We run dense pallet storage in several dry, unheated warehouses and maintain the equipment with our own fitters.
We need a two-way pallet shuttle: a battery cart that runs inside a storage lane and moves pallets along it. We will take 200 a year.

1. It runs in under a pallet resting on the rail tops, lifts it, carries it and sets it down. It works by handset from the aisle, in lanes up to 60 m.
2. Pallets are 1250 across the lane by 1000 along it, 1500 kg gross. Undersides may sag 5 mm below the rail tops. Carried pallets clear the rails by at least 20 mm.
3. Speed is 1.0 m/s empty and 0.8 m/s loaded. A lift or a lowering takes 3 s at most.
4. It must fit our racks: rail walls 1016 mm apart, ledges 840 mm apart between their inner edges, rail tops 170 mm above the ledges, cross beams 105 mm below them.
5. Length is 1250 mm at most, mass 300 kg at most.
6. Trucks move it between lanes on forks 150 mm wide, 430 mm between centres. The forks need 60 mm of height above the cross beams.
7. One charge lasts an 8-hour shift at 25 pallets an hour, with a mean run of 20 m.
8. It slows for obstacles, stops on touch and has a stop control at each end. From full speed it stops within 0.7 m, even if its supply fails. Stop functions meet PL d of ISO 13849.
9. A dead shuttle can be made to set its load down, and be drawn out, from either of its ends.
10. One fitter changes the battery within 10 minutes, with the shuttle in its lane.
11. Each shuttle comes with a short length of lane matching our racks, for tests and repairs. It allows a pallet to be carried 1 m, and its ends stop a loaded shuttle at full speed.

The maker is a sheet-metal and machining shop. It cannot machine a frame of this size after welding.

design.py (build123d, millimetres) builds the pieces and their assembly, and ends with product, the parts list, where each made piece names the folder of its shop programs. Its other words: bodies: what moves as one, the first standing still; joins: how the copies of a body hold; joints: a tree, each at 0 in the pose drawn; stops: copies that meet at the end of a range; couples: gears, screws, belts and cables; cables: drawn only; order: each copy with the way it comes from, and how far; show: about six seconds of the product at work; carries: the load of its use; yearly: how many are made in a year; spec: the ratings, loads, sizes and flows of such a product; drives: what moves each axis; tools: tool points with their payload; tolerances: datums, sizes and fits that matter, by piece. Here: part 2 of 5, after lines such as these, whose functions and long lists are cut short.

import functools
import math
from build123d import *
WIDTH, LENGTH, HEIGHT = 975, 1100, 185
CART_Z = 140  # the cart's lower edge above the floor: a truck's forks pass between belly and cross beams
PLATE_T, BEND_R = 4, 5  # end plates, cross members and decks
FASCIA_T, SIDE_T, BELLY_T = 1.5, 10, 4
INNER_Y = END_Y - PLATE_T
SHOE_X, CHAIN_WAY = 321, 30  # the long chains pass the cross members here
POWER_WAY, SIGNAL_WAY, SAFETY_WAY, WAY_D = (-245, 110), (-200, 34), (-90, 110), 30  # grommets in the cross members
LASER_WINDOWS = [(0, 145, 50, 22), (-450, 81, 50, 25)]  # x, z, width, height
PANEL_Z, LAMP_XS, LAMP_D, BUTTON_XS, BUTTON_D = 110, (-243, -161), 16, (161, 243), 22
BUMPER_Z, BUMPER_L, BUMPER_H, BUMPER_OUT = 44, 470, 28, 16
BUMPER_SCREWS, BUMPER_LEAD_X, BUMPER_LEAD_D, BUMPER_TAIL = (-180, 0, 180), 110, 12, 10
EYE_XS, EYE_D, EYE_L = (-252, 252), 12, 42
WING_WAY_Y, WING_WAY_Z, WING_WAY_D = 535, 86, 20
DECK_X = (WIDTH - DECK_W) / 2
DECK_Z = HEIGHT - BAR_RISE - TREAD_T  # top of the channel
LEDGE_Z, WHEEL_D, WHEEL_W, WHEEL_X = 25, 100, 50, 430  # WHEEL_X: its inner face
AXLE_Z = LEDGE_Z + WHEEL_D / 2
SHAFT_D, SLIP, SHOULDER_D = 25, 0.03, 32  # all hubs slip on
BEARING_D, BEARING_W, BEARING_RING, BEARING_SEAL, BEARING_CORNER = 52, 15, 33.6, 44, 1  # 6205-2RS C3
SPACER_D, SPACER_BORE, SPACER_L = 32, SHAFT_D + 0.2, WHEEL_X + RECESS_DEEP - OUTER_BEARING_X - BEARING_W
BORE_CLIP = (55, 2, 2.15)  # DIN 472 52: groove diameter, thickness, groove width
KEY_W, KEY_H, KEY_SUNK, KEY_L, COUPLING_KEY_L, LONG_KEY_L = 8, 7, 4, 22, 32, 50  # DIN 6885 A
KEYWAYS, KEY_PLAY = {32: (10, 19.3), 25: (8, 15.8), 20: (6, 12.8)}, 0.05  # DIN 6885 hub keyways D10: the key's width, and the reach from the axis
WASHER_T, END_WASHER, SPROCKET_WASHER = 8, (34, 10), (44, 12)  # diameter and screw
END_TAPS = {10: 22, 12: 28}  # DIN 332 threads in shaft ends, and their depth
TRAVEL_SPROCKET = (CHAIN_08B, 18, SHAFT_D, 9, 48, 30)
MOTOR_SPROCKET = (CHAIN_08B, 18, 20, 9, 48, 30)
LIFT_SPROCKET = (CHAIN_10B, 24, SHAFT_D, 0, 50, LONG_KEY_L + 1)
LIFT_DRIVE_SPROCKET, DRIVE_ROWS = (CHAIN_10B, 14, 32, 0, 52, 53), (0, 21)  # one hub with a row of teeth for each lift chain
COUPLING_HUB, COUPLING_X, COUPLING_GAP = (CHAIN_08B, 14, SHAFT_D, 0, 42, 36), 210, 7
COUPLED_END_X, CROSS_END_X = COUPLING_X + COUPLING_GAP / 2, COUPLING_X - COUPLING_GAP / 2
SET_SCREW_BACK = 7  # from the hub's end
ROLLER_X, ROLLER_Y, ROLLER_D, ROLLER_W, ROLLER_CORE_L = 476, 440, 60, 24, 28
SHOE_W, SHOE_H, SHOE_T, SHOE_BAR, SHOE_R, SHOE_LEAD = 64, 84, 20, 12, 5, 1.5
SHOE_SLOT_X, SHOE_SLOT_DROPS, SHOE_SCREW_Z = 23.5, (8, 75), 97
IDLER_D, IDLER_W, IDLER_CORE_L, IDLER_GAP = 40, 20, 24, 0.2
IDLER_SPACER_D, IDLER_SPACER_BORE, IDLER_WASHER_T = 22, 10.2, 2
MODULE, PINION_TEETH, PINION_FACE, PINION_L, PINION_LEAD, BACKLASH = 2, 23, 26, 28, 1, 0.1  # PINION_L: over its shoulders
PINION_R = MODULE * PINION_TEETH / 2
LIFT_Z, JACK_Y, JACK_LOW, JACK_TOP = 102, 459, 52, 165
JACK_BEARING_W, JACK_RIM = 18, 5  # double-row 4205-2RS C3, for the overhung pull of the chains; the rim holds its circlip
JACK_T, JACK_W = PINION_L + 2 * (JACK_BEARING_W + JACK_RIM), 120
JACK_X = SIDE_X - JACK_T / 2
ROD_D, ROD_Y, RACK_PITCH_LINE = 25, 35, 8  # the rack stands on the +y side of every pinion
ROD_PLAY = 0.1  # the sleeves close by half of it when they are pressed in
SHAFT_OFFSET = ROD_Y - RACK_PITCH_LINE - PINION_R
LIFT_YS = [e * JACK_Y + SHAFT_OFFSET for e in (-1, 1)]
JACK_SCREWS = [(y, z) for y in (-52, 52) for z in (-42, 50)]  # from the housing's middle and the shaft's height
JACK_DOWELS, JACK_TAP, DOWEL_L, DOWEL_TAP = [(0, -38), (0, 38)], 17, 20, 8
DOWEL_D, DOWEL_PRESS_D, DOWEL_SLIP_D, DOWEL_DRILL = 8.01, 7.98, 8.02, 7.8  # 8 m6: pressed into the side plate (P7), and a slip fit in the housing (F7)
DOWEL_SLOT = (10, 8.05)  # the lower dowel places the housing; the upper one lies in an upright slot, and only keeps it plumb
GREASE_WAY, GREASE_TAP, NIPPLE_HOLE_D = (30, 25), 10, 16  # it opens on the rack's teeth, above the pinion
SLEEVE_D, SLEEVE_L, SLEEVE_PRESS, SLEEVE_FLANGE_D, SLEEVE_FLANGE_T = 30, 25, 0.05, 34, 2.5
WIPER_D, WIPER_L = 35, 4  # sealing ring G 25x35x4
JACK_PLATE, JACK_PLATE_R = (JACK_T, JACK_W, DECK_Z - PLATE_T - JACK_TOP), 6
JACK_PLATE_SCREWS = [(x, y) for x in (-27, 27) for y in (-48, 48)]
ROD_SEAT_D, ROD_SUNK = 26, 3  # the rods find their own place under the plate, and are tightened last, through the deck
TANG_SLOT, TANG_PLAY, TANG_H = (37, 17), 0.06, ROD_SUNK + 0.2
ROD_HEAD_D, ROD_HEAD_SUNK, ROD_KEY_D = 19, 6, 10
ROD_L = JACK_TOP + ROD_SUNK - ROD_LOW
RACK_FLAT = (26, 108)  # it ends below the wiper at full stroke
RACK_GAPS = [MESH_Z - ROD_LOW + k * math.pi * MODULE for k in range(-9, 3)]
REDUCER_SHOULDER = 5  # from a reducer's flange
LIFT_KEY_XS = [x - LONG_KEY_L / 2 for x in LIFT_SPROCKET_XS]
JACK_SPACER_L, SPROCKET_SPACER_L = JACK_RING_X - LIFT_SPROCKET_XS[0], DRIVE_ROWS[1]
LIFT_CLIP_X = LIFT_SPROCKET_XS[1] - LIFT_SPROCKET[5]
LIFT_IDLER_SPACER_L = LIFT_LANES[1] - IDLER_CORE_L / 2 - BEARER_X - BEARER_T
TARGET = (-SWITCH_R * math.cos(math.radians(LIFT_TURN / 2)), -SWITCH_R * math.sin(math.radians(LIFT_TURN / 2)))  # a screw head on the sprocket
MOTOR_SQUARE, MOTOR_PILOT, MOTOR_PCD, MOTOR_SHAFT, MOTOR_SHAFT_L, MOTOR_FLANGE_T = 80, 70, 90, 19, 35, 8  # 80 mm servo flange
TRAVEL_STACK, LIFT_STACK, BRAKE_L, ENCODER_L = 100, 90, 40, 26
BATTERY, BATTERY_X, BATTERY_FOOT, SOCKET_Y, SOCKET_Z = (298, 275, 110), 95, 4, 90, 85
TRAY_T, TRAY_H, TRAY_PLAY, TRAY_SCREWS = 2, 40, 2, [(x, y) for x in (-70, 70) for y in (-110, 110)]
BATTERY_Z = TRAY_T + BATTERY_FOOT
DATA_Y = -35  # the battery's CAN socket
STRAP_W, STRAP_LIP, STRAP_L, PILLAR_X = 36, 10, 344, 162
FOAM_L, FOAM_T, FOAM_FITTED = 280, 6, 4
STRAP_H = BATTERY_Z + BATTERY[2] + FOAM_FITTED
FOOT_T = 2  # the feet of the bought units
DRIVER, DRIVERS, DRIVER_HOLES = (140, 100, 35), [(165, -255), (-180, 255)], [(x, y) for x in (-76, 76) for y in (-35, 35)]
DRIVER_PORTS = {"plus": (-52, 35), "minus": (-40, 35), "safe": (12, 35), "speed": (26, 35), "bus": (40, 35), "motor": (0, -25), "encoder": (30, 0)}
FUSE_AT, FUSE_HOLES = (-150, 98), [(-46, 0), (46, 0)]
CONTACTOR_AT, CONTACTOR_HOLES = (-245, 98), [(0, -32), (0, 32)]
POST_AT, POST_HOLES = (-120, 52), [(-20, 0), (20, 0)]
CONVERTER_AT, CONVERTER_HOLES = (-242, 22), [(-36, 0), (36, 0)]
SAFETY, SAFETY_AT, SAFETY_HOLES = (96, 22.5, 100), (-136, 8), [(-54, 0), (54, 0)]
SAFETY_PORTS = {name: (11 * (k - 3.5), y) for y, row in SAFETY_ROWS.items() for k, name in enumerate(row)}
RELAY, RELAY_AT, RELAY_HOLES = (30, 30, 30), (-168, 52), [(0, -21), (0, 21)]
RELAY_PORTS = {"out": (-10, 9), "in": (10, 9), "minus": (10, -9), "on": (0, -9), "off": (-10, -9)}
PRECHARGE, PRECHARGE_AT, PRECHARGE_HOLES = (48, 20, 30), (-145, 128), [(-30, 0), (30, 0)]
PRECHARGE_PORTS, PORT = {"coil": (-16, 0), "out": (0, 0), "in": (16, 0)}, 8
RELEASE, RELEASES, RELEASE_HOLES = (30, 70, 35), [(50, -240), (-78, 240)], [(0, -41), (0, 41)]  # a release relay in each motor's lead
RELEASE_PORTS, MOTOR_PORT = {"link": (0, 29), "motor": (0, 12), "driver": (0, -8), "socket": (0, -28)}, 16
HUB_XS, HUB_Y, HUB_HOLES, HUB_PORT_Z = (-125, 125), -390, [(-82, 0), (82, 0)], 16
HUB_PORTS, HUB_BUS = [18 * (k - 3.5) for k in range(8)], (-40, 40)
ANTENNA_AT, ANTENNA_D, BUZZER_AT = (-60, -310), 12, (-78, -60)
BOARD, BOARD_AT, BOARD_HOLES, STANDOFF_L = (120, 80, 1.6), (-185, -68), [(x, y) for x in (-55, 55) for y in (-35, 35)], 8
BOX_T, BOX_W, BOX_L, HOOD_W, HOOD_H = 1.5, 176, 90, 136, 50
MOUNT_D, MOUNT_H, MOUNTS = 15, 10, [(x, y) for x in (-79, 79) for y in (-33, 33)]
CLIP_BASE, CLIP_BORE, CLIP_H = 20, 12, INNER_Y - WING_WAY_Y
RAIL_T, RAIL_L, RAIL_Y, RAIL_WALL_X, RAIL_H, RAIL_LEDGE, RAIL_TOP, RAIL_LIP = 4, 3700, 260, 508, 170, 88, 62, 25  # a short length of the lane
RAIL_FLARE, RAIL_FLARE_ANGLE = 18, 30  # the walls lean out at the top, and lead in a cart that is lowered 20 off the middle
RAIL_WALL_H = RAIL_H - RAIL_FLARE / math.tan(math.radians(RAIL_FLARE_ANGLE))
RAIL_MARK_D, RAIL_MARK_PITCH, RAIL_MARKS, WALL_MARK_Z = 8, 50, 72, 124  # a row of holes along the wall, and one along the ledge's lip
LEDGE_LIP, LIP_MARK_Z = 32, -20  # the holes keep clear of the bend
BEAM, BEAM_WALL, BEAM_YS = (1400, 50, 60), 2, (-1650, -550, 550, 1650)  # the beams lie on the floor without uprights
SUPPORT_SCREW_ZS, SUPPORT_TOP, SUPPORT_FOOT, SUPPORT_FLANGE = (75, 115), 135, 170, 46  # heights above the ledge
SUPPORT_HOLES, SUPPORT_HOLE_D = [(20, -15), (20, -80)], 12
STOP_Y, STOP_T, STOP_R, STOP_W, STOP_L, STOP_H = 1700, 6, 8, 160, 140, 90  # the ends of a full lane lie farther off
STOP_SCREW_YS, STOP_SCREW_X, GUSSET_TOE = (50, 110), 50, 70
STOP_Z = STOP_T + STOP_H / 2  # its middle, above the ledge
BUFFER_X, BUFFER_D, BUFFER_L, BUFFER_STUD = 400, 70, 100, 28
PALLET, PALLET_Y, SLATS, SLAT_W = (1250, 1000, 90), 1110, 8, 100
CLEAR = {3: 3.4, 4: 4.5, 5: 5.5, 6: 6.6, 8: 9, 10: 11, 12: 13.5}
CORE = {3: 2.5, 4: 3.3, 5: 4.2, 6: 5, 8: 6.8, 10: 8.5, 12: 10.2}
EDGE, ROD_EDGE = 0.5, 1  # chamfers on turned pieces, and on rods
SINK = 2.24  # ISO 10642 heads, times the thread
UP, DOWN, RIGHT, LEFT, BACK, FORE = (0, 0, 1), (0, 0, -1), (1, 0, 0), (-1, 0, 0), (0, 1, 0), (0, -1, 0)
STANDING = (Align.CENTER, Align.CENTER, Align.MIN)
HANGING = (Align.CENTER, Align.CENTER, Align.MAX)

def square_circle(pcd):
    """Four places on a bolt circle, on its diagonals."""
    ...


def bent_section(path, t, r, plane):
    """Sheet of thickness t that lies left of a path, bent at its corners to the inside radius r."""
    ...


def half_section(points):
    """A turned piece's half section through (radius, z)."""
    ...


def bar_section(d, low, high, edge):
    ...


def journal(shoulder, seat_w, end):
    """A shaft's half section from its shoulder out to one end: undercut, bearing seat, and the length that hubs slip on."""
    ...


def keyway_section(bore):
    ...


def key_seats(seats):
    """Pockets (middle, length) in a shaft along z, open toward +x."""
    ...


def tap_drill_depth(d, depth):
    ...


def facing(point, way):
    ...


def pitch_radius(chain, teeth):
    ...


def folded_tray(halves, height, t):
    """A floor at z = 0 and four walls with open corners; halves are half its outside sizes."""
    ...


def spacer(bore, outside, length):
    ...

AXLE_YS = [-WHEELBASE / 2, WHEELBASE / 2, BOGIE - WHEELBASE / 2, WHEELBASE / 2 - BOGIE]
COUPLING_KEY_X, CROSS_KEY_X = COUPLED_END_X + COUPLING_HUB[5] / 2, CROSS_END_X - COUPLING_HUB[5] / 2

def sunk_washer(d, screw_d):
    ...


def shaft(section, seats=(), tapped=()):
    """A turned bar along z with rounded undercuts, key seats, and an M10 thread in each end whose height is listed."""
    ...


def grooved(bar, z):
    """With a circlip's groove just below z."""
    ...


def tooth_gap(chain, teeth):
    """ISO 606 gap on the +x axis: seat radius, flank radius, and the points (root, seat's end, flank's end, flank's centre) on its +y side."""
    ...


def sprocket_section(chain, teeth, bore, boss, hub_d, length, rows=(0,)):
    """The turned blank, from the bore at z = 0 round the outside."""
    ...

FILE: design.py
def sprocket(chain, teeth, bore, boss, hub_d, length, rows=(0,), set_screw=True):
    """Keyway and set screw lie toward +x, and a tooth gap toward +y."""
    seat, flank, (root, shoulder, tip, _) = tooth_gap(chain, teeth)
    with BuildPart() as wheel:
        revolve(half_section(sprocket_section(chain, teeth, bore, boss, hub_d, length, rows)), Axis.Z)
        with BuildSketch(mode=Mode.PRIVATE) as gap:
            with BuildLine():
                RadiusArc(root, shoulder, seat)
                RadiusArc(shoulder, tip, -flank)
                Line(tip, (tip.X, 0))
                mirror(about=Plane.XZ)
            make_face()
        with BuildSketch(Plane.XY.offset(boss)):
            with PolarLocations(0, teeth, start_angle=90):
                add(gap.sketch)
        extrude(amount=rows[-1] + chain[5], dir=UP, mode=Mode.SUBTRACT)
        extrude(keyway_section(bore), amount=length, mode=Mode.SUBTRACT)
        if set_screw:
            with Locations(facing((hub_d / 2, 0, length - SET_SCREW_BACK), RIGHT)):
                Hole(6 / 2, hub_d / 2)
    return wheel.part


@functools.cache
def make_travel_sprocket():
    return sprocket(*TRAVEL_SPROCKET)


@functools.cache
def make_motor_sprocket():
    return sprocket(*MOTOR_SPROCKET)


def shoe_outline():
    with BuildSketch() as outline:
        Rectangle(SHOE_W, SHOE_H, align=(Align.CENTER, Align.MAX))
        with Locations((0, -SHOE_BAR)):
            RectangleRounded(CHAIN_WAY, SHOE_H, SHOE_R, align=(Align.CENTER, Align.MAX), mode=Mode.SUBTRACT)
    return outline.sketch


@functools.cache
def make_chain_shoe():
    """Its back lies at z = 0 and its top at y = 0; a chain runs over the bar or under it."""
    with BuildPart() as shoe:
        extrude(shoe_outline(), amount=SHOE_T)
        chamfer(shoe.edges().filter_by(Plane.XY), SHOE_LEAD)
        with BuildSketch():
            with Locations([(s * SHOE_SLOT_X, -sum(SHOE_SLOT_DROPS) / 2) for s in (-1, 1)]):
                SlotCenterToCenter(SHOE_SLOT_DROPS[1] - SHOE_SLOT_DROPS[0], CLEAR[6], rotation=90)
        extrude(amount=SHOE_T, mode=Mode.SUBTRACT)
    return shoe.part


# ================================================================ lift drive
PINION_ENDS = (COUPLED_END_X - JACK_X, PINION_L / 2 + JACK_BEARING_W)
PINION_SEATS = [(COUPLING_KEY_X - JACK_X, COUPLING_KEY_L), (sum(LIFT_KEY_XS) / 2 - JACK_X, LONG_KEY_L + DRIVE_ROWS[1])]  # the long one serves either lift sprocket
PINION_GROOVE = LIFT_CLIP_X - JACK_X
JACK_EDGE, DOWEL_DEEP = 0.8, 13


@functools.cache
def make_jack_housing():
    """The origin is at the shaft's height, midway between the rods. Both broad faces are alike, so that it fits either side."""
    low, top = JACK_LOW - LIFT_Z, JACK_TOP - LIFT_Z
    with BuildPart() as housing:
        with Locations((0, 0, low)):
            Box(JACK_T, JACK_W, top - low, align=STANDING)
        for s in (-1, 1):
            x, out = s * JACK_T / 2, (s, 0, 0)
            with Locations(facing((x, SHAFT_OFFSET, 0), out)):
                CounterSinkHole(BEARING_D / 2, BEARING_D / 2 + JACK_EDGE, JACK_T, 90)
                with Locations((0, 0, -JACK_RIM)):
                    Cylinder(BORE_CLIP[0] / 2, BORE_CLIP[2], align=STANDING, mode=Mode.SUBTRACT)
            with Locations([facing((x, y, z), out) for y, z in JACK_SCREWS]):
                Hole(8 / 2, JACK_TAP)
                Hole(CORE[8] / 2, tap_drill_depth(8, JACK_TAP))
            with Locations([facing((x, y, z), out) for y, z in JACK_DOWELS]):
                Hole(DOWEL_DRILL / 2, DOWEL_DEEP + 2)
            with Locations(facing((x, *JACK_DOWELS[0]), out)):
                Hole(DOWEL_SLIP_D / 2, DOWEL_DEEP)
            with BuildSketch(Plane.YZ.offset(x)):
                with Locations(JACK_DOWELS[1]):
                    SlotOverall(*DOWEL_SLOT, rotation=90)
            extrude(amount=-s * DOWEL_DEEP, mode=Mode.SUBTRACT)
            with Locations(facing((x, *GREASE_WAY), out)):
                Hole(6 / 2, GREASE_TAP)
                Hole(CORE[6] / 2, JACK_T / 2)
        with Locations([(0, y, top) for y in (-ROD_Y, ROD_Y)]):
            Hole(SLEEVE_D / 2, top - low)
        for z, out, depth in ((top, UP, WIPER_L + SLEEVE_FLANGE_T), (low, DOWN, SLEEVE_FLANGE_T)):
            with Locations([facing((0, y, z), out) for y in (-ROD_Y, ROD_Y)]):
                CounterSinkHole(WIPER_D / 2, WIPER_D / 2 + EDGE, depth, 90)
                with Locations((0, 0, -depth)):
                    CounterSinkHole(SLEEVE_D / 2, SLEEVE_D / 2 + EDGE, SLEEVE_L, 90)
    return housing.part


ROD_SECTION = bar_section(ROD_D - ROD_PLAY, 0, ROD_L, ROD_EDGE)


@functools.cache
def make_guide_rod():
    return shaft(ROD_SECTION, tapped=(0, ROD_L))


@functools.cache
def make_rack_rod():
    """Its teeth point toward +x, and the two flats of its tang are square to them."""
    bar = shaft(ROD_SECTION, tapped=[ROD_L])
    crest, root = RACK_PITCH_LINE + MODULE, RACK_PITCH_LINE - 1.25 * MODULE
    half = [(math.pi * MODULE / 2 + BACKLASH) / 2 + (x - RACK_PITCH_LINE) * math.tan(math.radians(20)) for x in (root, crest)]
    with BuildPart() as rod:
        add(bar)
        with Locations((crest, 0, RACK_FLAT[0])):
            Box(ROD_D, ROD_D, RACK_FLAT[1] - RACK_FLAT[0], align=(Align.MIN, Align.CENTER, Align.MIN), mode=Mode.SUBTRACT)
        with BuildSketch(Plane.XZ):
            with Locations([(0, z) for z in RACK_GAPS]):
                Polygon((root, -half[0]), (crest, -half[1]), (crest, half[1]), (root, half[0]), align=None)
        extrude(amount=ROD_D, both=True, mode=Mode.SUBTRACT)
        with BuildSketch(Plane.XY.offset(ROD_L)):
            Circle(ROD_D)
            Rectangle(2 * ROD_D, TANG_SLOT[1] - TANG_PLAY, mode=Mode.SUBTRACT)
        extrude(amount=-TANG_H, mode=Mode.SUBTRACT)
    return rod.part


def involute(radius):
    """The point of the pinion's flank at this radius, for the tooth on the +x axis."""
    lag = lambda angle: math.tan(angle) - angle
    pressure = math.radians(20)
    base = PINION_R * math.cos(pressure)
    angle = (math.pi * MODULE / 2 - BACKLASH) / (2 * PINION_R) + lag(pressure) - lag(math.acos(min(base / radius, 1)))
    return radius * math.cos(angle), radius * math.sin(angle)


@functools.cache
def make_pinion():
    """Cut on its own shaft, which runs inward along -z. The ends of its teeth are chamfered to slide into the rack."""
    root, base, tip = PINION_R - 1.25 * MODULE, PINION_R * math.cos(math.radians(20)), PINION_R + MODULE
    section = journal(-PINION_L / 2, JACK_BEARING_W, PINION_ENDS[0])[::-1] + journal(PINION_L / 2, JACK_BEARING_W, PINION_ENDS[1])
    bar = grooved(shaft(section, PINION_SEATS), PINION_GROOVE)
    flank = [involute(base + (tip - base) * (k / 4) ** 2) for k in range(5)]
    with BuildPart() as pinion:
        with BuildSketch(mode=Mode.PRIVATE) as tooth:
            with BuildLine():
                Line((involute(root - 1)[0], 0), involute(root - 1))
                Line(involute(root - 1), flank[0])
                Spline(*flank)
                RadiusArc(flank[-1], (tip, 0), tip)
                mirror(about=Plane.XZ)
            make_face()
        with BuildSketch():
            Circle(root)
            with PolarLocations(0, PINION_TEETH):
                add(tooth.sketch)
        extrude(amount=PINION_FACE / 2, both=True)
        revolve(half_section(bar_section(2 * (tip + 1), -PINION_FACE / 2, PINION_FACE / 2, PINION_LEAD + 1)), Axis.Z, mode=Mode.INTERSECT)
        add(bar)
    return pinion.part


@functools.cache
def make_jack_plate():
    """Below, it has a round seat for the guide rod and a slot for the rack's tang."""
    with BuildPart() as plate:
        with BuildSketch():
            RectangleRounded(*JACK_PLATE[:2], JACK_PLATE_R)
        extrude(amount=JACK_PLATE[2])
        with Locations([(0, y, JACK_PLATE[2]) for y in (-ROD_Y, ROD_Y)]):
            CounterBoreHole(CLEAR[10] / 2, ROD_HEAD_D / 2, ROD_HEAD_SUNK, JACK_PLATE[2])
        with BuildSketch():
            with Locations((0, -ROD_Y)):
                Circle(ROD_SEAT_D / 2)
            with Locations((0, ROD_Y)):
                SlotOverall(*TANG_SLOT, rotation=90)
        extrude(amount=ROD_SUNK, mode=Mode.SUBTRACT)
        chamfer(plate.faces().sort_by(Axis.Z)[0].inner_wires().edges(), EDGE)
        with Locations(JACK_PLATE_SCREWS):
            Hole(6 / 2)
    return plate.part


@functools.cache
def make_lift_sprocket():
    blank = sprocket(*LIFT_SPROCKET)
    with BuildPart() as wheel:
        add(blank)
        with Locations(TARGET):
            Hole(6 / 2)
    return wheel.part


@functools.cache
def make_jack_spacer():
    return spacer(SPACER_BORE, SPACER_D, JACK_SPACER_L)


@functools.cache
def make_sprocket_spacer():
    return spacer(SPACER_BORE, SPACER_D, SPROCKET_SPACER_L)


@functools.cache
def make_lift_idler_spacer():
    return spacer(IDLER_SPACER_BORE, IDLER_SPACER_D, LIFT_IDLER_SPACER_L)


@functools.cache
def make_lift_drive_sprocket():
    return sprocket(*LIFT_DRIVE_SPROCKET, DRIVE_ROWS, set_screw=False)


@functools.cache
def make_sprocket_washer():
    """Clamps the drive sprocket against the shoulder of the reducer's shaft."""
    return sunk_washer(*SPROCKET_WASHER)


# ================================================================ battery tray and control box
TRAY_HALF = [size / 2 + TRAY_PLAY + TRAY_T for size in BATTERY[:2]]


@functools.cache
def make_battery_tray():
    blank = folded_tray(TRAY_HALF, TRAY_H, TRAY_T)
    with BuildPart() as tray:
        add(blank)
        with Locations(TRAY_SCREWS):
            Hole(CLEAR[4] / 2)
    return tray.part


def hat_section(half, height, foot, t):
    return bent_section([(-half - foot, 0), (t - half, 0), (t - half, height), (half - t, height), (half - t, 0), (half + foot, 0)], t, t, Plane.XZ)


@functools.cache
def make_battery_strap():
    """A channel that lies across the battery on two pillars, with its lips up."""
    half = STRAP_W / 2
    with BuildPart() as strap:
        extrude(bent_section([(-half, STRAP_LIP), (-half, 0), (half, 0), (half, STRAP_LIP)], TRAY_T, TRAY_T, Plane.YZ), amount=STRAP_L / 2, both=True)
        with Locations([(s * PILLAR_X, 0) for s in (-1, 1)]):
            Hole(CLEAR[6] / 2)
    return strap.part


STANDOFF_D = 4.2


@functools.cache
def make_control_base():
    with BuildPart() as base:
        with BuildSketch():
            RectangleRounded(BOX_W, BOX_L, 3)
        extrude(amount=BOX_T)
        with Locations(MOUNTS):
            Hole(CLEAR[4] / 2)
        with Locations(BOARD_HOLES):
            Hole(STANDOFF_D / 2)
    return base.part


@functools.cache
def make_control_hood():
    """Open at both ends for the leads, and vented above."""
    with BuildPart() as hood:
        extrude(hat_section(HOOD_W / 2, HOOD_H, (BOX_W - HOOD_W) / 2, BOX_T), amount=BOX_L / 2, both=True)
        with BuildSketch():
            with GridLocations(14, 0, 7, 1):
                SlotOverall(50, 4, rotation=90)
            with Locations(MOUNTS):
                Circle(CLEAR[4] / 2)
        extrude(amount=HOOD_H + BOX_T, mode=Mode.SUBTRACT)
    return hood.part


@functools.cache
def make_control_board():
    with BuildPart() as board:
        Box(*BOARD, align=STANDING)
        with Locations(BOARD_HOLES):
            Hole(3.2 / 2)
    return board.part


# ================================================================ lane
RAIL_SUPPORT_HOLES = [(y, z) for y in BEAM_YS for z in SUPPORT_SCREW_ZS]
RAIL_STOP_YS = [e * (STOP_Y + y) for e in (-1, 1) for y in STOP_SCREW_YS]
RAIL_MARK_YS = [(k - (RAIL_MARKS - 1) / 2) * RAIL_MARK_PITCH for k in range(RAIL_MARKS)]
RAIL_PATH = [(RAIL_TOP, RAIL_H - RAIL_LIP), (RAIL_TOP, RAIL_H), (RAIL_FLARE, RAIL_H), (0, RAIL_WALL_H), (0, 0), (-RAIL_LEDGE, 0), (-RAIL_LEDGE, -LEDGE_LIP)]
# diameter, the way that the working face looks, and places: in the wall, the ledge and its lip
RAIL_HOLES = [(CLEAR[8], LEFT, [(0, y, z) for y, z in RAIL_SUPPORT_HOLES]), (CLEAR[10], LEFT, [(0, y, STOP_Z) for y in RAIL_STOP_YS]),
              (RAIL_MARK_D, LEFT, [(0, y, WALL_MARK_Z) for y in RAIL_MARK_YS]), (CLEAR[10], UP, [(-STOP_SCREW_X, y, 0) for y in RAIL_STOP_YS]),
              (RAIL_MARK_D, LEFT, [(-RAIL_LEDGE, y, LIP_MARK_Z) for y in RAIL_MARK_YS])]


@functools.cache
def make_rail():
    """The origin is the corner between the ledge and the wall; the lane lies toward -x."""
    with BuildPart() as rail:
        extrude(bent_section(RAIL_PATH, RAIL_T, RAIL_T, Plane.XZ), amount=RAIL_L / 2, both=True)
        for d, way, places in RAIL_HOLES:
            with Locations([facing(place, way) for place in places]):
                Hole(d / 2, RAIL_T)
    return rail.part


@functools.cache
def make_rail_support():
    """A gusset on the beam's side, with a step under the ledge and a flange behind the wall. It shares the rail's origin."""
    side, low, top = -BEAM[1] / 2 - PLATE_T, 10 - CART_Z - LEDGE_Z, SUPPORT_TOP
    beam_top, step = BEAM[2] - CART_Z - LEDGE_Z, RAIL_T + BEND_R - RAIL_LEDGE
    with BuildPart() as support:
        with BuildSketch(Plane.XZ.offset(-side)) as outline:
            with BuildLine():
                Polyline((step, low), (SUPPORT_FOOT, low), (SUPPORT_FOOT, beam_top + 10), (RAIL_T + 40, top), (RAIL_T + PLATE_T + BEND_R, top),
                         (RAIL_T + PLATE_T + BEND_R, -RAIL_T), (step, -RAIL_T), close=True)
            make_face()
            with Locations((SUPPORT_FOOT - 25, beam_top + 40)):
                SlotOverall(150, 56, mode=Mode.SUBTRACT)
            with Locations(SUPPORT_HOLES):
                Circle(SUPPORT_HOLE_D / 2, mode=Mode.SUBTRACT)
        extrude(amount=PLATE_T, dir=BACK)
        extrude(bent_section([(RAIL_T, side + SUPPORT_FLANGE), (RAIL_T, side), (RAIL_T + 30, side)], PLATE_T, BEND_R, Plane.XY.offset(top)), amount=top - 45, dir=DOWN)
        with BuildSketch(Plane.XZ.offset(-side)):
            with Locations((RAIL_T + PLATE_T + BEND_R, 45 - PLATE_T / 2)):
                SlotCenterToCenter(PLATE_T, PLATE_T)
        extrude(amount=PLATE_T, dir=BACK, mode=Mode.SUBTRACT)
        with Locations([facing((RAIL_T, 0, z), LEFT) for z in SUPPORT_SCREW_ZS]):
            Hole(CLEAR[8] / 2, PLATE_T)
    return support.part


@functools.cache
def make_cross_beam():
    with BuildPart() as beam:
        with BuildSketch(Plane.YZ):
            RectangleRounded(*BEAM[1:], 2 * BEAM_WALL)
            RectangleRounded(BEAM[1] - 2 * BEAM_WALL, BEAM[2] - 2 * BEAM_WALL, BEAM_WALL, mode=Mode.SUBTRACT)
        extrude(amount=BEAM[0] / 2, both=True)
    return beam.part


@functools.cache
def make_end_stop():
    """Its face lies at y = 0 and its flange on the wall, at x = 0; turned over, it serves the other rail."""
    with BuildPart() as stop:
        extrude(bent_section([(0, STOP_L), (0, 0), (STOP_W, 0)], STOP_T, STOP_R, Plane.XY), amount=STOP_H / 2, both=True)
        with Locations([facing((0, y, 0), LEFT) for y in STOP_SCREW_YS]):
            Hole(CLEAR[10] / 2, STOP_T)
        with Locations(facing((RAIL_WALL_X - BUFFER_X, 0, 0), FORE)):
            Hole(CLEAR[12] / 2, STOP_T)
    return stop.part


@functools.cache
def make_stop_gusset():
    """It keeps clear of the rail's bend. The lower one is bolted to the ledge; a key reaches those screws through the upper one."""
    back, corner = RAIL_T + 1, STOP_R + STOP_T
    with BuildPart() as gusset:
        with BuildSketch():
            Polygon((back, corner - back), (corner, 0), (STOP_W, 0), (STOP_W, corner), (GUSSET_TOE, STOP_L), (back, STOP_L), align=None)
        extrude(amount=STOP_T / 2, both=True)
        with Locations([(STOP_SCREW_X, y) for y in STOP_SCREW_YS]):
            Hole(CLEAR[10] / 2)
    return gusset.part


# ================================================================ bought: fasteners, bearings and chains
HEX_KEY = {3: 2.5, 4: 3, 5: 4, 6: 5, 8: 6, 10: 8}


def screw(d, length, head, key):
    """head: its half section from the shank up to the rim of its top."""
    top = head[-1][1]
    with BuildPart() as bolt:
        revolve(half_section([(0, -length), (d / 2 - 0.1 * d, -length), (d / 2, 0.1 * d - length), *head, (0, top)]), Axis.Z)
        with BuildSketch(Plane.XY.offset(top)):
            RegularPolygon(key / 2, 6, major_radius=False)
        extrude(amount=-0.45 * d, mode=Mode.SUBTRACT)
    return bolt.part


@functools.cache
def make_cap_screw(d, length):
    r = {4: 7, 5: 8.5, 6: 10, 8: 13, 10: 16}[d] / 2
    return screw(d, length, [(d / 2, 0), (r, 0), (r, 0.9 * d), (r - 0.1 * d, d)], HEX_KEY[d])


@functools.cache
def make_button_screw(d, length):
    r = {3: 5.7, 4: 7.6, 5: 9.5, 6: 10.5, 8: 14, 10: 17.5}[d] / 2
    return screw(d, length, [(d / 2, 0), (r, 0), (r, 0.08 * d), (0.9 * r, 0.22 * d), (0.48 * r, 0.55 * d)], 0.62 * d)


@functools.cache
def make_sunk_screw(d, length):
    return screw(d, length, [(d / 2, d * (1 - SINK) / 2), (d * SINK / 2, 0)], 0.62 * d)


@functools.cache
def make_set_screw():
    return screw(6, 8, [(3, 0)], 3)


@functools.cache
def make_thumb_screw():
    with BuildPart() as thumb:
        revolve(half_section([(0, -10), (2.5, -10), (2.5, 0), (5, 0), (5, 7.5), (10, 7.5), (10, 11.5), (0, 11.5)]), Axis.Z)
    return thumb.part


PILLAR_TAP = 12


@functools.cache
def make_pillar():
    """Its stud is cut flush with the belly."""
    with BuildPart() as pillar:
        with BuildSketch():
            RegularPolygon(10 / 2, 6, major_radius=False)
        extrude(amount=STRAP_H)
        Cylinder(5 / 2, BELLY_T, align=HANGING)
        with Locations((0, 0, STRAP_H)):
            Hole(5 / 2, PILLAR_TAP)
    return pillar.part


NIPPLE_STUD = 5.5


@functools.cache
def make_grease_nipple():
    with BuildPart() as nipple:
        revolve(half_section([(0, -NIPPLE_STUD), (3, -NIPPLE_STUD), (3, 3), (2.2, 5), (3.25, 7.5), (2.2, 10), (0, 10)]), Axis.Z)
        with BuildSketch():
            RegularPolygon(7 / 2, 6, major_radius=False)
        extrude(amount=3)
        Hole(1)
    return nipple.part


@functools.cache
def make_ring(bore, outside, length):
    with BuildPart() as ring:
        Cylinder(outside / 2, length, align=STANDING)
        Hole(bore / 2)
    return ring.part


@functools.cache
def make_lock_nut(d, flats, height):
    with BuildPart() as nut:
        with BuildSketch():
            RegularPolygon(flats / 2, 6, major_radius=False)
            Circle(d / 2, mode=Mode.SUBTRACT)
        extrude(amount=height)
    return nut.part


HEXAGONS = {6: (10, 4, 5.2, 7), 8: (13, 5.3, 6.8, 9.2), 10: (16, 6.4, 8.4, 11.4), 12: (18, 7.5, 10.8, 14.4)}  # across flats, and the heights of head, nut and nylon collar


@functools.cache
def make_hex_bolt(d, length):
    flats, head, _, _ = HEXAGONS[d]
    with BuildPart() as bolt:
        revolve(half_section([(0, -length), (d / 2 - 0.6, -length), (d / 2, 0.6 - length), (d / 2, 0), (0, 0)]), Axis.Z)
        with BuildSketch():
            RegularPolygon(flats / 2, 6, major_radius=False)
        extrude(amount=head)
    return bolt.part


@functools.cache
def make_nylon_nut(d):
    flats, _, height, top = HEXAGONS[d]
    with BuildPart() as nut:
        with BuildSketch():
            RegularPolygon(flats / 2, 6, major_radius=False)
        extrude(amount=height)
        revolve(half_section([(0, height), (0.47 * flats, height), (0.4 * flats, top), (0, top)]), Axis.Z)
        Hole(d / 2)
    return nut.part


@functools.cache
def make_dowel():
    """A puller screws into its outer end."""
    with BuildPart() as dowel:
        revolve(half_section(bar_section(DOWEL_D, 0, DOWEL_L, 0.8)), Axis.Z)
        with Locations(facing((0, 0, 0), DOWN)):
            Hole(5 / 2, DOWEL_TAP)
    return dowel.part


@functools.cache
def make_key(length):
    """Lies along z, as in a shaft on that axis."""
    with BuildPart() as key:
        extrude(key_seats([(0, length)]), amount=KEY_H, dir=RIGHT)
    return key.part


@functools.cache
def make_circlip(bore, outside, t):
    with BuildPart() as clip:
        with BuildSketch():
            Circle(outside / 2)
            Circle(bore / 2, mode=Mode.SUBTRACT)
            Rectangle(outside, bore / 5, align=(Align.MIN, Align.CENTER), mode=Mode.SUBTRACT)
        extrude(amount=t)
    return clip.part


@functools.cache
def make_inner_ring(width):
    """The rounded corners of its bore clear the shaft's undercut."""
    with BuildPart() as ring:
        add(make_ring(SHAFT_D, BEARING_RING, width))
        fillet(ring.edges().filter_by(GeomType.CIRCLE).group_by(SortBy.RADIUS)[0], BEARING_CORNER)
    return ring.part


@functools.cache
def make_outer_ring(width):
    """With the balls and both seals."""
    a, b, c = BEARING_RING / 2 + 0.05, BEARING_SEAL / 2, BEARING_D / 2
    with BuildPart() as ring:
        revolve(half_section([(a, 0.3), (b, 0.3), (b, 0), (c - 1, 0), (c, 1), (c, width - 1), (c - 1, width), (b, width), (b, width - 0.3), (a, width - 0.3)]), Axis.Z)
    return ring.part


@functools.cache
def make_rod_sleeve():
    """The flange's outer face lies at z = 0, and the bush below it."""
    bore, outside, flange = ROD_D / 2, (SLEEVE_D + SLEEVE_PRESS) / 2, SLEEVE_FLANGE_D / 2
    with BuildPart() as sleeve:
        revolve(half_section([(bore, -EDGE), (bore + EDGE, 0), (flange, 0), (flange, -SLEEVE_FLANGE_T), (outside, -SLEEVE_FLANGE_T), (outside, EDGE - SLEEVE_L),
                              (outside - EDGE, -SLEEVE_L), (bore + EDGE, -SLEEVE_L), (bore, EDGE - SLEEVE_L)]), Axis.Z)
    return sleeve.part


@functools.cache
def make_wiper():
    """Drawn free: its rim is squeezed into the seat, and its lip presses on the rod."""
    lip, rim = ROD_D / 2 - 0.2, WIPER_D / 2 + 0.25
    with BuildPart() as wiper:
        revolve(half_section([(lip + 1, 0), (rim, 0), (rim, WIPER_L - 0.3), (rim - 1.2, WIPER_L - 0.3), (rim - 1.2, 1.5), (lip + 1.6, 1.5), (lip + 0.6, WIPER_L - 0.3),
                              (lip, WIPER_L - 0.3)]), Axis.Z)
    return wiper.part


def chain_pins(chain, first, second, span):
    """Pin centres round a sprocket at the origin and one at x = span."""
    r1, r2 = pitch_radius(chain, first), pitch_radius(chain, second)
    lean = math.asin((r2 - r1) / span)
    wrap1, wrap2 = first * (0.25 - lean / math.tau), second * (0.25 + lean / math.tau)  # in links, to the middle of each wrap
    half = round(wrap1 + wrap2 + span * math.cos(lean) / chain[0])
    leave, meet = Vector(-math.sin(lean), math.cos(lean)) * r1, Vector(span - r2 * math.sin(lean), r2 * math.cos(lean))
    pins = []
    for k in range(half + 1):
        if k <= wrap1:
            pins.append(Vector(-r1, 0).rotate(Axis.Z, -360 * k / first))
        elif half - k <= wrap2:
            pins.append(Vector(span, 0) + Vector(r2, 0).rotate(Axis.Z, 360 * (half - k) / second))
        else:
            pins.append(leave + (meet - leave) * ((k - wrap1) / (half - wrap1 - wrap2)))
    return pins + [Vector(p.X, -p.Y) for p in pins[-2:0:-1]]


def chain_loop(chain, pins):
    pitch, roller, width, height, t, _, pin, pin_l = chain
    links = [Location((a + b) / 2, math.degrees(math.atan2(b.Y - a.Y, b.X - a.X))) for a, b in zip(pins, pins[1:] + pins[:1])]
    with BuildPart() as loop:
        with Locations(pins):
            Cylinder(roller / 2, width)
            Cylinder(pin / 2, pin_l)
        for layer, size in enumerate((height, 0.9 * height)):  # inner plates, then outer plates
            with BuildSketch(Plane.XY.offset(width / 2 + layer * t), Plane.XY.offset(-width / 2 - (layer + 1) * t)):
                with Locations(links[layer::2]):
                    SlotCenterToCenter(pitch, size)
            extrude(amount=t, dir=UP)
    return loop.part


@functools.cache
def make_chain(chain, first, second, span):
    """Drawn taut, with the slack shared out among the straight links"""
    return chain_loop(chain, chain_pins(chain, first, second, span))


@functools.cache
def make_coupling_hub():
    return sprocket(*COUPLING_HUB)


@functools.cache
def make_coupling_chain():
    """A double chain round the teeth of both hubs."""
    chain, teeth = COUPLING_HUB[:2]
    row = chain_loop(chain, [Vector(0, pitch_radius(chain, teeth)).rotate(Axis.Z, 360 * k / teeth) for k in range(teeth)])
    with BuildPart() as loop:
        with Locations([(0, 0, s * (COUPLING_GAP + chain[5]) / 2) for s in (-1, 1)]):
            add(row)
    return loop.part


@functools.cache
def make_roller_core():
    with BuildPart() as core:
        revolve(half_section([(5, 0), (10, 0), (10, 8), (12, 8), (12, 18), (10, 18), (10, ROLLER_CORE_L), (5, ROLLER_CORE_L)]), Axis.Z)
    return core.part

@functools.cache
def make_guide_roller():
    r, top = ROLLER_D / 2, ROLLER_W + 1
    with BuildPart() as roller:
        revolve(half_section([(10.05, 3), (18, 3), (18, 1), (r - 2, 1), (r, 3), (r, top - 2), (r - 2, top), (18, top), (18, top - 2), (10.05, top - 2), (10.05, 18.1),
                              (12.05, 18.1), (12.05, 7.9), (10.05, 7.9)]), Axis.Z)
    return roller.part


@functools.cache
def make_idler_core():
    with BuildPart() as core:
        revolve(half_section([(5, 0), (8, 0), (8, 7), (10, 7), (10, 17), (8, 17), (8, IDLER_CORE_L), (5, IDLER_CORE_L)]), Axis.Z)
    return core.part


@functools.cache
def make_idler_roller():
    r, low, top = IDLER_D / 2, (IDLER_CORE_L - IDLER_W) / 2, (IDLER_CORE_L + IDLER_W) / 2
    with BuildPart() as roller:
        revolve(half_section([(8.05, low), (r - 1, low), (r, low + 1), (r, top - 1), (r - 1, top), (8.05, top), (8.05, 17.1), (10.05, 17.1), (10.05, 6.9), (8.05, 6.9)]), Axis.Z)
    return roller.part


@functools.cache
def make_buffer():
    with BuildPart() as buffer:
        Cylinder(BUFFER_D / 2, BUFFER_L, align=STANDING)
        fillet(buffer.edges().sort_by(Axis.Z)[-1], 10)
        Cylinder(12 / 2, BUFFER_STUD, align=HANGING)
    return buffer.part


@functools.cache
def make_grommet():
    r, half = WAY_D / 2, PLATE_T / 2
    with BuildPart() as grommet:
        revolve(half_section([(r - 3, -half - 2), (r + 2, -half - 2), (r + 3, -half), (r, -half), (r, half), (r + 3, half), (r + 2, half + 2),
                              (r - 3, half + 2)]), Axis.Z)
    return grommet.part


@functools.cache
def make_edge_guard():
    """A U-section strip that lines the notch in a side plate; the notch opens toward +x."""
    reach = INNER_Y - WING_WAY_Y
    with BuildPart() as guard:
        for d, half, mode in ((WING_WAY_D + 8, SIDE_T / 2 + 1.5, Mode.ADD), (WING_WAY_D + 8, SIDE_T / 2, Mode.SUBTRACT), (WING_WAY_D, SIDE_T / 2, Mode.ADD),
                              (WING_WAY_D - 3, SIDE_T, Mode.SUBTRACT)):
            with BuildSketch(Plane.XY.shift_origin((reach, 0, 0))):
                SlotCenterToCenter(2 * reach, d)
            extrude(amount=half, both=True, mode=mode)
        split(bisect_by=Plane.YZ.offset(reach - 4), keep=Keep.BOTTOM)
    return guard.part


@functools.cache
def make_cable_clip():
    """An adhesive base and a loop that is open at the top; the lead runs along x."""
    with BuildPart() as clip:
        Box(CLIP_BASE, CLIP_BASE, 3, align=STANDING)
        with BuildSketch(Plane.YZ):
            with Locations((0, CLIP_H)):
                Circle(CLIP_BORE / 2 + 1.5)
                Circle(CLIP_BORE / 2, mode=Mode.SUBTRACT)
                Rectangle(2, CLIP_BORE, align=(Align.CENTER, Align.MIN), mode=Mode.SUBTRACT)
        extrude(amount=3, both=True)
    return clip.part


@functools.cache
def make_foam_pad():
    """Drawn free: the strap squeezes it by a third."""
    with BuildPart() as pad:
        Box(FOAM_L, STRAP_W - 6, FOAM_T, align=HANGING)
    return pad.part


@functools.cache
def make_rubber_mount():
    """Its stud is cut flush with the belly."""
    with BuildPart() as mount:
        Cylinder(MOUNT_D / 2, MOUNT_H, align=STANDING)
        Cylinder(4 / 2, BELLY_T, align=HANGING)
        with Locations((0, 0, MOUNT_H)):
            Hole(4 / 2, 6)
    return mount.part


# ================================================================ bought: geared motors
ADAPTER_L, NECK_L, RUN = 40, 22, 0.05
CLAMP_D, CLAMP_END, CLAMP_SCREW, SLIT = 46, 19, (6, 15.5, 12), 1.5  # the slit hub that grips a motor's shaft


@functools.cache
def make_reducer_case(flange, pilot, pcd, bolt, body, length, shaft_d, shaft_l, flange_t, key_l, tap):
    """Its output flange lies at z = 0, and the motor's at z = -length."""
    room, gears = body / 2 - 10, ADAPTER_L - length
    with BuildPart() as case:
        Cylinder(body / 2 - 5, length, align=HANGING)
        with Locations((0, 0, -length)):
            Cylinder(body / 2, length - flange_t - NECK_L, align=STANDING)
        Cylinder(pilot / 2, 4, align=STANDING)
        for z, size, t in ((0, flange, flange_t), (gears, MOTOR_SQUARE + 4, ADAPTER_L)):
            with BuildSketch(Plane.XY.offset(z)):
                RectangleRounded(size, size, 6)
            extrude(amount=-t)
        revolve(half_section([(0, 4), (shaft_d / 2 + 5 + RUN, 4), (shaft_d / 2 + 5 + RUN, -24), (room, -24), (room, gears), (17 + RUN, gears),
                              (17 + RUN, CLAMP_END + 1 - length),
                              (CLAMP_D / 2 + 2, CLAMP_END + 1 - length), (CLAMP_D / 2 + 2, 3 - length), (MOTOR_PILOT / 2, 3 - length), (MOTOR_PILOT / 2, -length),
                              (0, -length)]), Axis.Z, mode=Mode.SUBTRACT)
        with Locations(square_circle(pcd)):
            Hole((bolt + 0.5) / 2, flange_t)
        with Locations([facing((x, y, -length), DOWN) for x, y in square_circle(MOTOR_PCD)]):
            Hole(5 / 2, 16)
        with Locations(Pos(Z=-length) * facing(CLAMP_SCREW, RIGHT)):
            Cylinder(5, body, align=STANDING, mode=Mode.SUBTRACT)
    return case.part


@functools.cache
def make_reducer_output(flange, pilot, pcd, bolt, body, length, shaft_d, shaft_l, flange_t, key_l, tap):
    """Planet carrier and output shaft, with its key."""
    r, carrier, gears = shaft_d / 2, body / 2 - 10 - RUN, ADAPTER_L - length
    with BuildPart() as output:
        revolve(half_section([(0, shaft_l), (r - 1, shaft_l), (r, shaft_l - 1), (r, REDUCER_SHOULDER), (r + 5, REDUCER_SHOULDER), (r + 5, -24.1), (carrier, -24.1),
                              (carrier, gears + 0.1), (21, gears + 0.1), (21, gears + 5), (7, gears + 5), (7, gears + 26), (0, gears + 26)]), Axis.Z)
        with BuildSketch(Plane.YZ):
            with Locations((0, shaft_l - 1 - key_l / 2)):
                SlotOverall(key_l, KEYWAYS[shaft_d][0], rotation=90)
        extrude(amount=KEYWAYS[shaft_d][1] - 0.3)
        if tap:
            with Locations((0, 0, shaft_l)):
                Hole(tap / 2, END_TAPS[tap])
    return output.part


@functools.cache
def make_reducer_input():
    """Sun gear and clamp hub; z = 0 is the motor's flange."""
    with BuildPart() as sun:
        revolve(half_section([(MOTOR_SHAFT / 2, 5), (CLAMP_D / 2, 5), (CLAMP_D / 2, CLAMP_END), (17, CLAMP_END), (17, ADAPTER_L + 0.1), (20, ADAPTER_L + 0.1),
                              (20, ADAPTER_L + 4.9), (6, ADAPTER_L + 4.9), (6, ADAPTER_L + 25),
                              (0, ADAPTER_L + 25), (0, MOTOR_SHAFT_L + 1), (MOTOR_SHAFT / 2, MOTOR_SHAFT_L + 1)]), Axis.Z)
        Box(SLIT, CLAMP_D, MOTOR_SHAFT_L, align=(Align.CENTER, Align.MIN, Align.MIN), mode=Mode.SUBTRACT)
        with Locations(facing(CLAMP_SCREW, RIGHT)):
            Cylinder(9.5 / 2, CLAMP_D, align=STANDING, mode=Mode.SUBTRACT)
            Hole(CLEAR[5] / 2, CLAMP_SCREW[0])
            Hole(5 / 2)
    return sun.part


def motor_plugs(stack):
    """Where the power and the encoder lead leave a motor, along -z."""
    return [(MOTOR_SQUARE / 2 + 8, 12, -stack), (MOTOR_SQUARE / 2 + 8, -12, -stack - BRAKE_L - ENCODER_L)]


@functools.cache
def make_motor_case(stack):
    """Flange, stator, brake and encoder cap, one behind the other."""
    brake_end = -stack - BRAKE_L
    with BuildPart() as case:
        Cylinder(MOTOR_PILOT / 2, 3, align=STANDING)
        with BuildSketch():
            RectangleRounded(MOTOR_SQUARE, MOTOR_SQUARE, 5)
            with Locations(square_circle(MOTOR_PCD)):
                Circle(CLEAR[5] / 2, mode=Mode.SUBTRACT)
        extrude(amount=-MOTOR_FLANGE_T)
        for z, long, size in ((0, stack, MOTOR_SQUARE), (-stack, 2, MOTOR_SQUARE - 3), (-stack - 2, BRAKE_L - 2, MOTOR_SQUARE), (brake_end, ENCODER_L, MOTOR_SQUARE - 6)):
            with BuildSketch(Plane.XY.offset(z)) as section:
                Rectangle(size, size)
                chamfer(section.vertices(), 0.31 * size)
            extrude(amount=-long)
        for x, y, z in motor_plugs(stack):
            with Locations((x - 4, y, z)):
                Box(22, 16, 22, align=STANDING)
        revolve(half_section([(0, 3), (10 + RUN, 3), (10 + RUN, -18), (22, -18), (22, 10 - stack), (7 + RUN, 10 - stack), (7 + RUN, -stack - 12), (28, -stack - 12),
                              (28, -stack - 20),
                              (7, -stack - 20), (7, brake_end - 8), (19, brake_end - 8), (19, brake_end - 14), (0, brake_end - 14)]), Axis.Z, mode=Mode.SUBTRACT)
    return case.part


@functools.cache
def make_motor_rotor(stack):
    """Shaft, magnets, brake disc and code disc."""
    brake_end = -stack - BRAKE_L
    with BuildPart() as rotor:
        revolve(half_section([(0, MOTOR_SHAFT_L), (MOTOR_SHAFT / 2, MOTOR_SHAFT_L), (MOTOR_SHAFT / 2, 3), (10, 3), (10, -18.1), (21.5, -18.1), (21.5, 10.1 - stack),
                              (7, 10.1 - stack),
                              (7, -stack - 12.3), (27, -stack - 12.3), (27, -stack - 19.7), (5, -stack - 19.7), (5, brake_end - 10), (17, brake_end - 10),
                              (17, brake_end - 12), (0, brake_end - 12)]), Axis.Z)
    return rotor.part


# ================================================================ bought: controls, sensors and supply
PANEL_BODY = 34  # how far buttons and lamps reach behind the fascia


@functools.cache
def make_panel_unit(d):
    """A flat button or lamp in a bezel; the fascia's face is z = 0."""
    r = d / 2
    with BuildPart() as unit:
        revolve(half_section([(0, -PANEL_BODY), (r - 2, -PANEL_BODY), (r - 2, -20), (r, -20), (r, 0), (r + 1.5, 0), (r + 1.5, 1), (r, 2.5), (r - 2, 2.5), (r - 2, 1),
                              (r - 3, 1), (r - 3, 2.5), (r - 4, 3.2), (0, 3.2)]), Axis.Z)
    return unit.part


@functools.cache
def make_emergency_stop():
    r = BUTTON_D / 2
    with BuildPart() as stop:
        revolve(half_section([(0, -PANEL_BODY), (r - 2, -PANEL_BODY), (r - 2, -20), (r, -20), (r, 0), (r + 3, 0), (r + 3, 3), (r - 2, 3), (r - 2, 7), (r + 7, 7),
                              (r + 7, 15), (0, 15)]), Axis.Z)
        fillet(stop.edges().sort_by(Axis.Z)[-1], 5)
    return stop.part


@functools.cache
def make_panel_socket(d, proud):
    """Three poles, which take their plug one way round only."""
    r, pole = d / 2, d // 5
    with BuildPart() as socket:
        revolve(half_section([(0, -PANEL_BODY), (r - 2, -PANEL_BODY), (r - 2, -20), (r, -20), (r, 0), (r + 3, 0), (r + 3, 3), (r, 3), (r, proud), (r - 2, proud), (r - 2, 4),
                              (0, 4)]), Axis.Z)
        with Locations((-pole, 0, 4), (pole, 0, 4), (0, pole + 1, 4)):
            Hole(1.5, 10)
    return socket.part


@functools.cache
def make_bumper():
    """A rubber safety edge with round ends; its back lies at z = 0, with a grommet for the lead."""
    with BuildPart() as bumper:
        with BuildSketch():
            SlotOverall(BUMPER_L, BUMPER_H)
        extrude(amount=BUMPER_OUT)
        fillet(bumper.edges().group_by(Axis.Z)[-1], 10)
        with Locations([facing((x, 0, 0), DOWN) for x in BUMPER_SCREWS]):
            Hole(5 / 2, 9)
        with Locations((BUMPER_LEAD_X, 0, 0)):
            Cylinder(BUMPER_LEAD_D / 2 - 0.5, BUMPER_TAIL, align=HANGING)
    return bumper.part


@functools.cache
def make_sensor(unit, holes):
    """A block with two lenses, which looks toward -y from y = 0."""
    with BuildPart() as sensor:
        Box(*unit, align=(Align.CENTER, Align.MIN, Align.CENTER))
        chamfer(sensor.edges().filter_by(Axis.Y), 0.8)
        with Locations([facing((s * unit[2] * 0.45, 0, 0), FORE) for s in (-1, 1)]):
            Hole(unit[2] * 0.33, 0.6)
        with Locations(list(holes)):
            Hole(3.2 / 2)
    return sensor.part


@functools.cache
def make_barrel_sensor(length):
    """M12 x 1; its face lies at z = 0."""
    with BuildPart() as sensor:
        revolve(half_section([(0, -length), (4, -length), (4, 4 - length), (EYE_D / 2, 4 - length), (EYE_D / 2, -0.5), (EYE_D / 2 - 0.5, 0), (0, 0)]), Axis.Z)
    return sensor.part


PLUG, PLUG_KEY, PLUG_GRIP, POLE_YS = (42, 38, 16), 5, 0.06, (SOCKET_Y + 11, SOCKET_Y - 11)  # one 75 A plug holds both poles: plus and minus
POWER_SOCKET, DATA_SOCKET = (-BATTERY[0] / 2, SOCKET_Y, SOCKET_Z - BATTERY_Z), (1 - BATTERY[0] / 2, DATA_Y, SOCKET_Z - BATTERY_Z)


def plug_section(centre, grip=0):
    """Its two upper corners are cut off, so that it enters one way up only."""
    with BuildSketch(Plane(centre, x_dir=BACK, z_dir=RIGHT)) as section:
        Rectangle(PLUG[1], PLUG[2] + grip)
        chamfer(section.vertices().group_by(Axis.Y)[-1], PLUG_KEY)
    return section.sketch


@functools.cache
def make_battery():
    """A steel case with a lid and two folding handles; at its side are a two-pole socket for power and one for data."""
    w, length, h = BATTERY
    with BuildPart() as battery:
        with BuildSketch():
            RectangleRounded(w - 2, length - 2, 4)
        extrude(amount=h)
        with BuildSketch(Plane.XY.offset(h)):
            RectangleRounded(w, length, 5)
        extrude(amount=-16)
        with GridLocations(w - 50, length - 50, 2, 2):
            Cylinder(10, BATTERY_FOOT, align=HANGING)
        with BuildSketch(Plane.XY.offset(h)):
            with GridLocations(0, 140, 1, 2):
                RectangleRounded(120, 56, 14)
                RectangleRounded(104, 40, 8, mode=Mode.SUBTRACT)
        extrude(amount=7)
        with Locations((1 - w / 2, SOCKET_Y, SOCKET_Z - BATTERY_Z)):
            Box(15, PLUG[1] + 6, PLUG[2] + 6, align=(Align.MAX, Align.CENTER, Align.CENTER))
        extrude(plug_section(POWER_SOCKET), amount=-PLUG[0], mode=Mode.SUBTRACT)
        with Locations(facing(DATA_SOCKET, LEFT)):
            Cylinder(11 / 2, HUB_SOCKET, align=STANDING)
            Cylinder(8 / 2, HUB_SOCKET, align=STANDING, mode=Mode.SUBTRACT)
    return battery.part


@functools.cache
def make_battery_plug():
    with BuildPart() as plug:
        extrude(plug_section((0, 0, 0), PLUG_GRIP), amount=-PLUG[0])
        with Locations([(-x, 0, 0) for x in (24, 30, 36)]):
            Box(2, PLUG[1] + 2, PLUG[2] + 2)
    return plug.part


def foot_outline(holes):
    with BuildSketch() as foot:
        RectangleRounded(2 * max(x for x, _ in holes) + 12, 2 * max(y for _, y in holes) + 12, 3)
        with Locations(holes):
            Circle(CLEAR[4] / 2, mode=Mode.SUBTRACT)
    return foot.sketch


DRIVER_PORT_Z = DRIVER[2] + 12


@functools.cache
def make_driver():
    with BuildPart() as driver:
        extrude(foot_outline(DRIVER_HOLES), amount=FOOT_T)
        Box(*DRIVER, align=STANDING)
        with Locations((0, 0, 16)):
            with GridLocations(8, DRIVER[1], 15, 2):
                Box(4, 8, 20, mode=Mode.SUBTRACT)
        for name, (x, y) in DRIVER_PORTS.items():
            with Locations((x, y, DRIVER[2])):
                Box(36 if name == "motor" else 11, 12, DRIVER_PORT_Z - DRIVER[2], align=STANDING)
    return driver.part


FUSE_STUDS, FUSE_Z = [(27, 0), (-27, 0), (0, -10), (0, 10)], 30  # battery, then the main, control and charging fuse


@functools.cache
def make_fuse_block():
    with BuildPart() as block:
        extrude(foot_outline(FUSE_HOLES), amount=FOOT_T)
        Box(76, 30, 18, align=STANDING)
        with Locations((0, 0, 18)):
            Box(36, 10, 8, align=STANDING)
        with Locations(FUSE_STUDS):
            Cylinder(3, FUSE_Z, align=STANDING)
    return block.part


CONTACTOR_STUDS, CONTACTOR_Z, COIL_TAB, MIRROR_TAB = [(11, 0), (-11, 0)], 62, (-7, -16), (7, -16)


@functools.cache
def make_contactor():
    with BuildPart() as contactor:
        extrude(foot_outline(CONTACTOR_HOLES), amount=FOOT_T)
        Cylinder(24, 50, align=STANDING)
        with Locations((0, 2, 0)):
            Box(3, 26, CONTACTOR_Z, align=STANDING)
        with Locations(CONTACTOR_STUDS):
            Cylinder(3, CONTACTOR_Z, align=STANDING)
        with Locations(COIL_TAB, MIRROR_TAB):
            Box(10, 6, CONTACTOR_Z - 6, align=STANDING)
    return contactor.part


POST_Z = 38


@functools.cache
def make_minus_post():
    with BuildPart() as post:
        extrude(foot_outline(POST_HOLES), amount=FOOT_T)
        Cylinder(13, 24, align=STANDING)
        Cylinder(4, POST_Z, align=STANDING)
    return post.part


CONVERTER_PORTS, CONVERTER_Z = [(20, 12), (20, -2), (-10, -12)], 34  # plus in, minus in, output


@functools.cache
def make_converter():
    with BuildPart() as converter:
        extrude(foot_outline(CONVERTER_HOLES), amount=FOOT_T)
        Box(60, 46, 26, align=STANDING)
        with Locations((0, 0, 14)):
            with GridLocations(7, 46, 8, 2):
                Box(3, 6, 24, mode=Mode.SUBTRACT)
        with Locations(CONVERTER_PORTS):
            Box(10, 10, CONVERTER_Z, align=STANDING)
    return converter.part


def switch_unit(size, holes, ports):
    """A case on a foot, with a keyed plug for each lead on its top."""
    with BuildPart() as unit:
        extrude(foot_outline(holes), amount=FOOT_T)
        Box(*size, align=STANDING)
        for name, (x, y) in ports.items():
            with Locations((x, y, size[2])):
                width = MOTOR_PORT if name in ("motor", "driver") else PORT
                Box(width, width, PORT, align=STANDING)
    return unit.part


@functools.cache
def make_safety_controller():
    return switch_unit(SAFETY, SAFETY_HOLES, SAFETY_PORTS)


@functools.cache
def make_power_relay():
    return switch_unit(RELAY, RELAY_HOLES, RELAY_PORTS)


@functools.cache
def make_precharge_unit():
    return switch_unit(PRECHARGE, PRECHARGE_HOLES, PRECHARGE_PORTS)


@functools.cache
def make_release_relay():
    return switch_unit(RELEASE, RELEASE_HOLES, RELEASE_PORTS)


HUB_BODY, HUB_SOCKET, PLUG_L = (150, 30, 30), 7, 24


@functools.cache
def make_io_hub():
    """Eight M8 sockets toward -y, and two for the bus toward +y."""
    with BuildPart() as hub:
        extrude(foot_outline(HUB_HOLES), amount=FOOT_T)
        Box(*HUB_BODY, align=STANDING)
        for xs, s in ((HUB_PORTS, -1), (HUB_BUS, 1)):
            with Locations([facing((x, s * HUB_BODY[1] / 2, HUB_PORT_Z), (0, s, 0)) for x in xs]):
                Cylinder(11 / 2, HUB_SOCKET, align=STANDING)
                Cylinder(8 / 2, HUB_SOCKET, align=STANDING, mode=Mode.SUBTRACT)
    return hub.part


@functools.cache
def make_lead_plug():
    with BuildPart() as plug:
        revolve(half_section([(0, 1), (4, 1), (4, HUB_SOCKET), (5.5, HUB_SOCKET), (5.5, 14), (4.5, 15), (4.5, 19), (3.2, PLUG_L), (0, PLUG_L)]), Axis.Z)
    return plug.part


ANTENNA_STUD = 14


@functools.cache
def make_antenna():
    with BuildPart() as antenna:
        revolve(half_section([(0, -8), (20, -8), (24, -3), (24, 0), (ANTENNA_D / 2, 0), (ANTENNA_D / 2, ANTENNA_STUD), (0, ANTENNA_STUD)]), Axis.Z)
    return antenna.part


@functools.cache
def make_pallet():
    w, length, h = PALLET
    with BuildPart() as pallet:
        with GridLocations(0, (length - 50) / 2, 1, 3):
            Box(w, 50, h - 10, align=STANDING)
        with GridLocations(w - 40, 0, 2, 1):
            Box(40, length, h - 10, align=STANDING)
        with BuildSketch(Plane.XZ):
            with Locations((0, h - 5)):
                with GridLocations((w - SLAT_W) / (SLATS - 1), 0, SLATS, 1):
                    Rectangle(SLAT_W, 10)
                    with Locations((-SLAT_W / 5, 4), (SLAT_W / 5, 4)):
                        Rectangle(14, 8, mode=Mode.SUBTRACT)
        extrude(amount=length / 2, both=True)
    return pallet.part


# ================================================================ where the copies stand
def on_cart(x, y, z):
    return [x, y, z + CART_Z]


def at(x, y, z, axis=UP, across=None):
    """A place on the cart, with the piece's z along axis and its x along across; keys of shafts point up."""
    return Location(Plane(tuple(on_cart(x, y, z)), x_dir=across or (RIGHT if axis[2] else UP), z_dir=axis))


def within(places, *inner):
    return [place * offset for place in places for offset in inner]


def both_ends(places):
    return within([Location(), Rotation(0, 0, 180)], *places)


def on_face(xs, z, depth=0, axis=FORE):
    """Places on the front face, this far behind the fascia's outside."""
    return [at(x, depth - LENGTH / 2, z, axis, RIGHT) for x in xs]


def at_rear(places):
    return within([Rotation(0, 0, 180)], *places)


def outward(stations, x):
    return [at(s * x, y, z, (s, 0, 0)) for s, y, z in stations]


def set_screws(places, spec):
    """On the key of each sprocket."""
    return within(places, facing((KEYWAYS[spec[2]][1] - 0.3 + 8, 0, spec[5] - SET_SCREW_BACK), RIGHT))


def flat(points, z):
    return [Location((x, y, z)) for x, y in points]


WHEELS = [(s, y, AXLE_Z) for y in AXLE_YS for s in (-1, 1)]  # four on drive axles, then four on stub axles
PINIONS = [(s, y, LIFT_Z) for y in LIFT_YS for s in (-1, 1)]
SHAFT_LINES = [(y, z) for s, y, z in WHEELS[:4] + PINIONS if s > 0]
JACKS = [(s * JACK_X, e * JACK_Y) for e in (-1, 1) for s in (-1, 1)]
CORNERS = [(s, e) for e in (-1, 1) for s in (-1, 1)]
# side, y, and which chain: one at each wheel, two for the link chain, one for the motor's
TRAVEL_SPROCKETS = [(s, y, 0) for s, y, _ in WHEELS] + [(-1, AXLE_YS[0], 1), (-1, AXLE_YS[1], 1), (-1, AXLE_YS[0], 2)]
RAILS = [at(s * RAIL_WALL_X, RAIL_Y, LEDGE_Z, across=(s, 0, 0)) for s in (-1, 1)]
DECKS = [at(s * DECK_X, 0, DECK_Z, across=(s, 0, 0)) for s in (-1, 1)]
STOPS = [at(s * RAIL_WALL_X, RAIL_Y + e * STOP_Y, LEDGE_Z + STOP_Z, (0, 0, -s * e), (-s, 0, 0)) for s, e in CORNERS]
STOP_SCREWS = [(s, RAIL_Y + e * (STOP_Y + y)) for s in (-1, 1) for e in (-1, 1) for y in STOP_SCREW_YS]
LASER_MOUNTS = both_ends([at(x, -INNER_Y, z) for x, z, _, _ in LASER_WINDOWS])  # at each end: the middle, then the wing
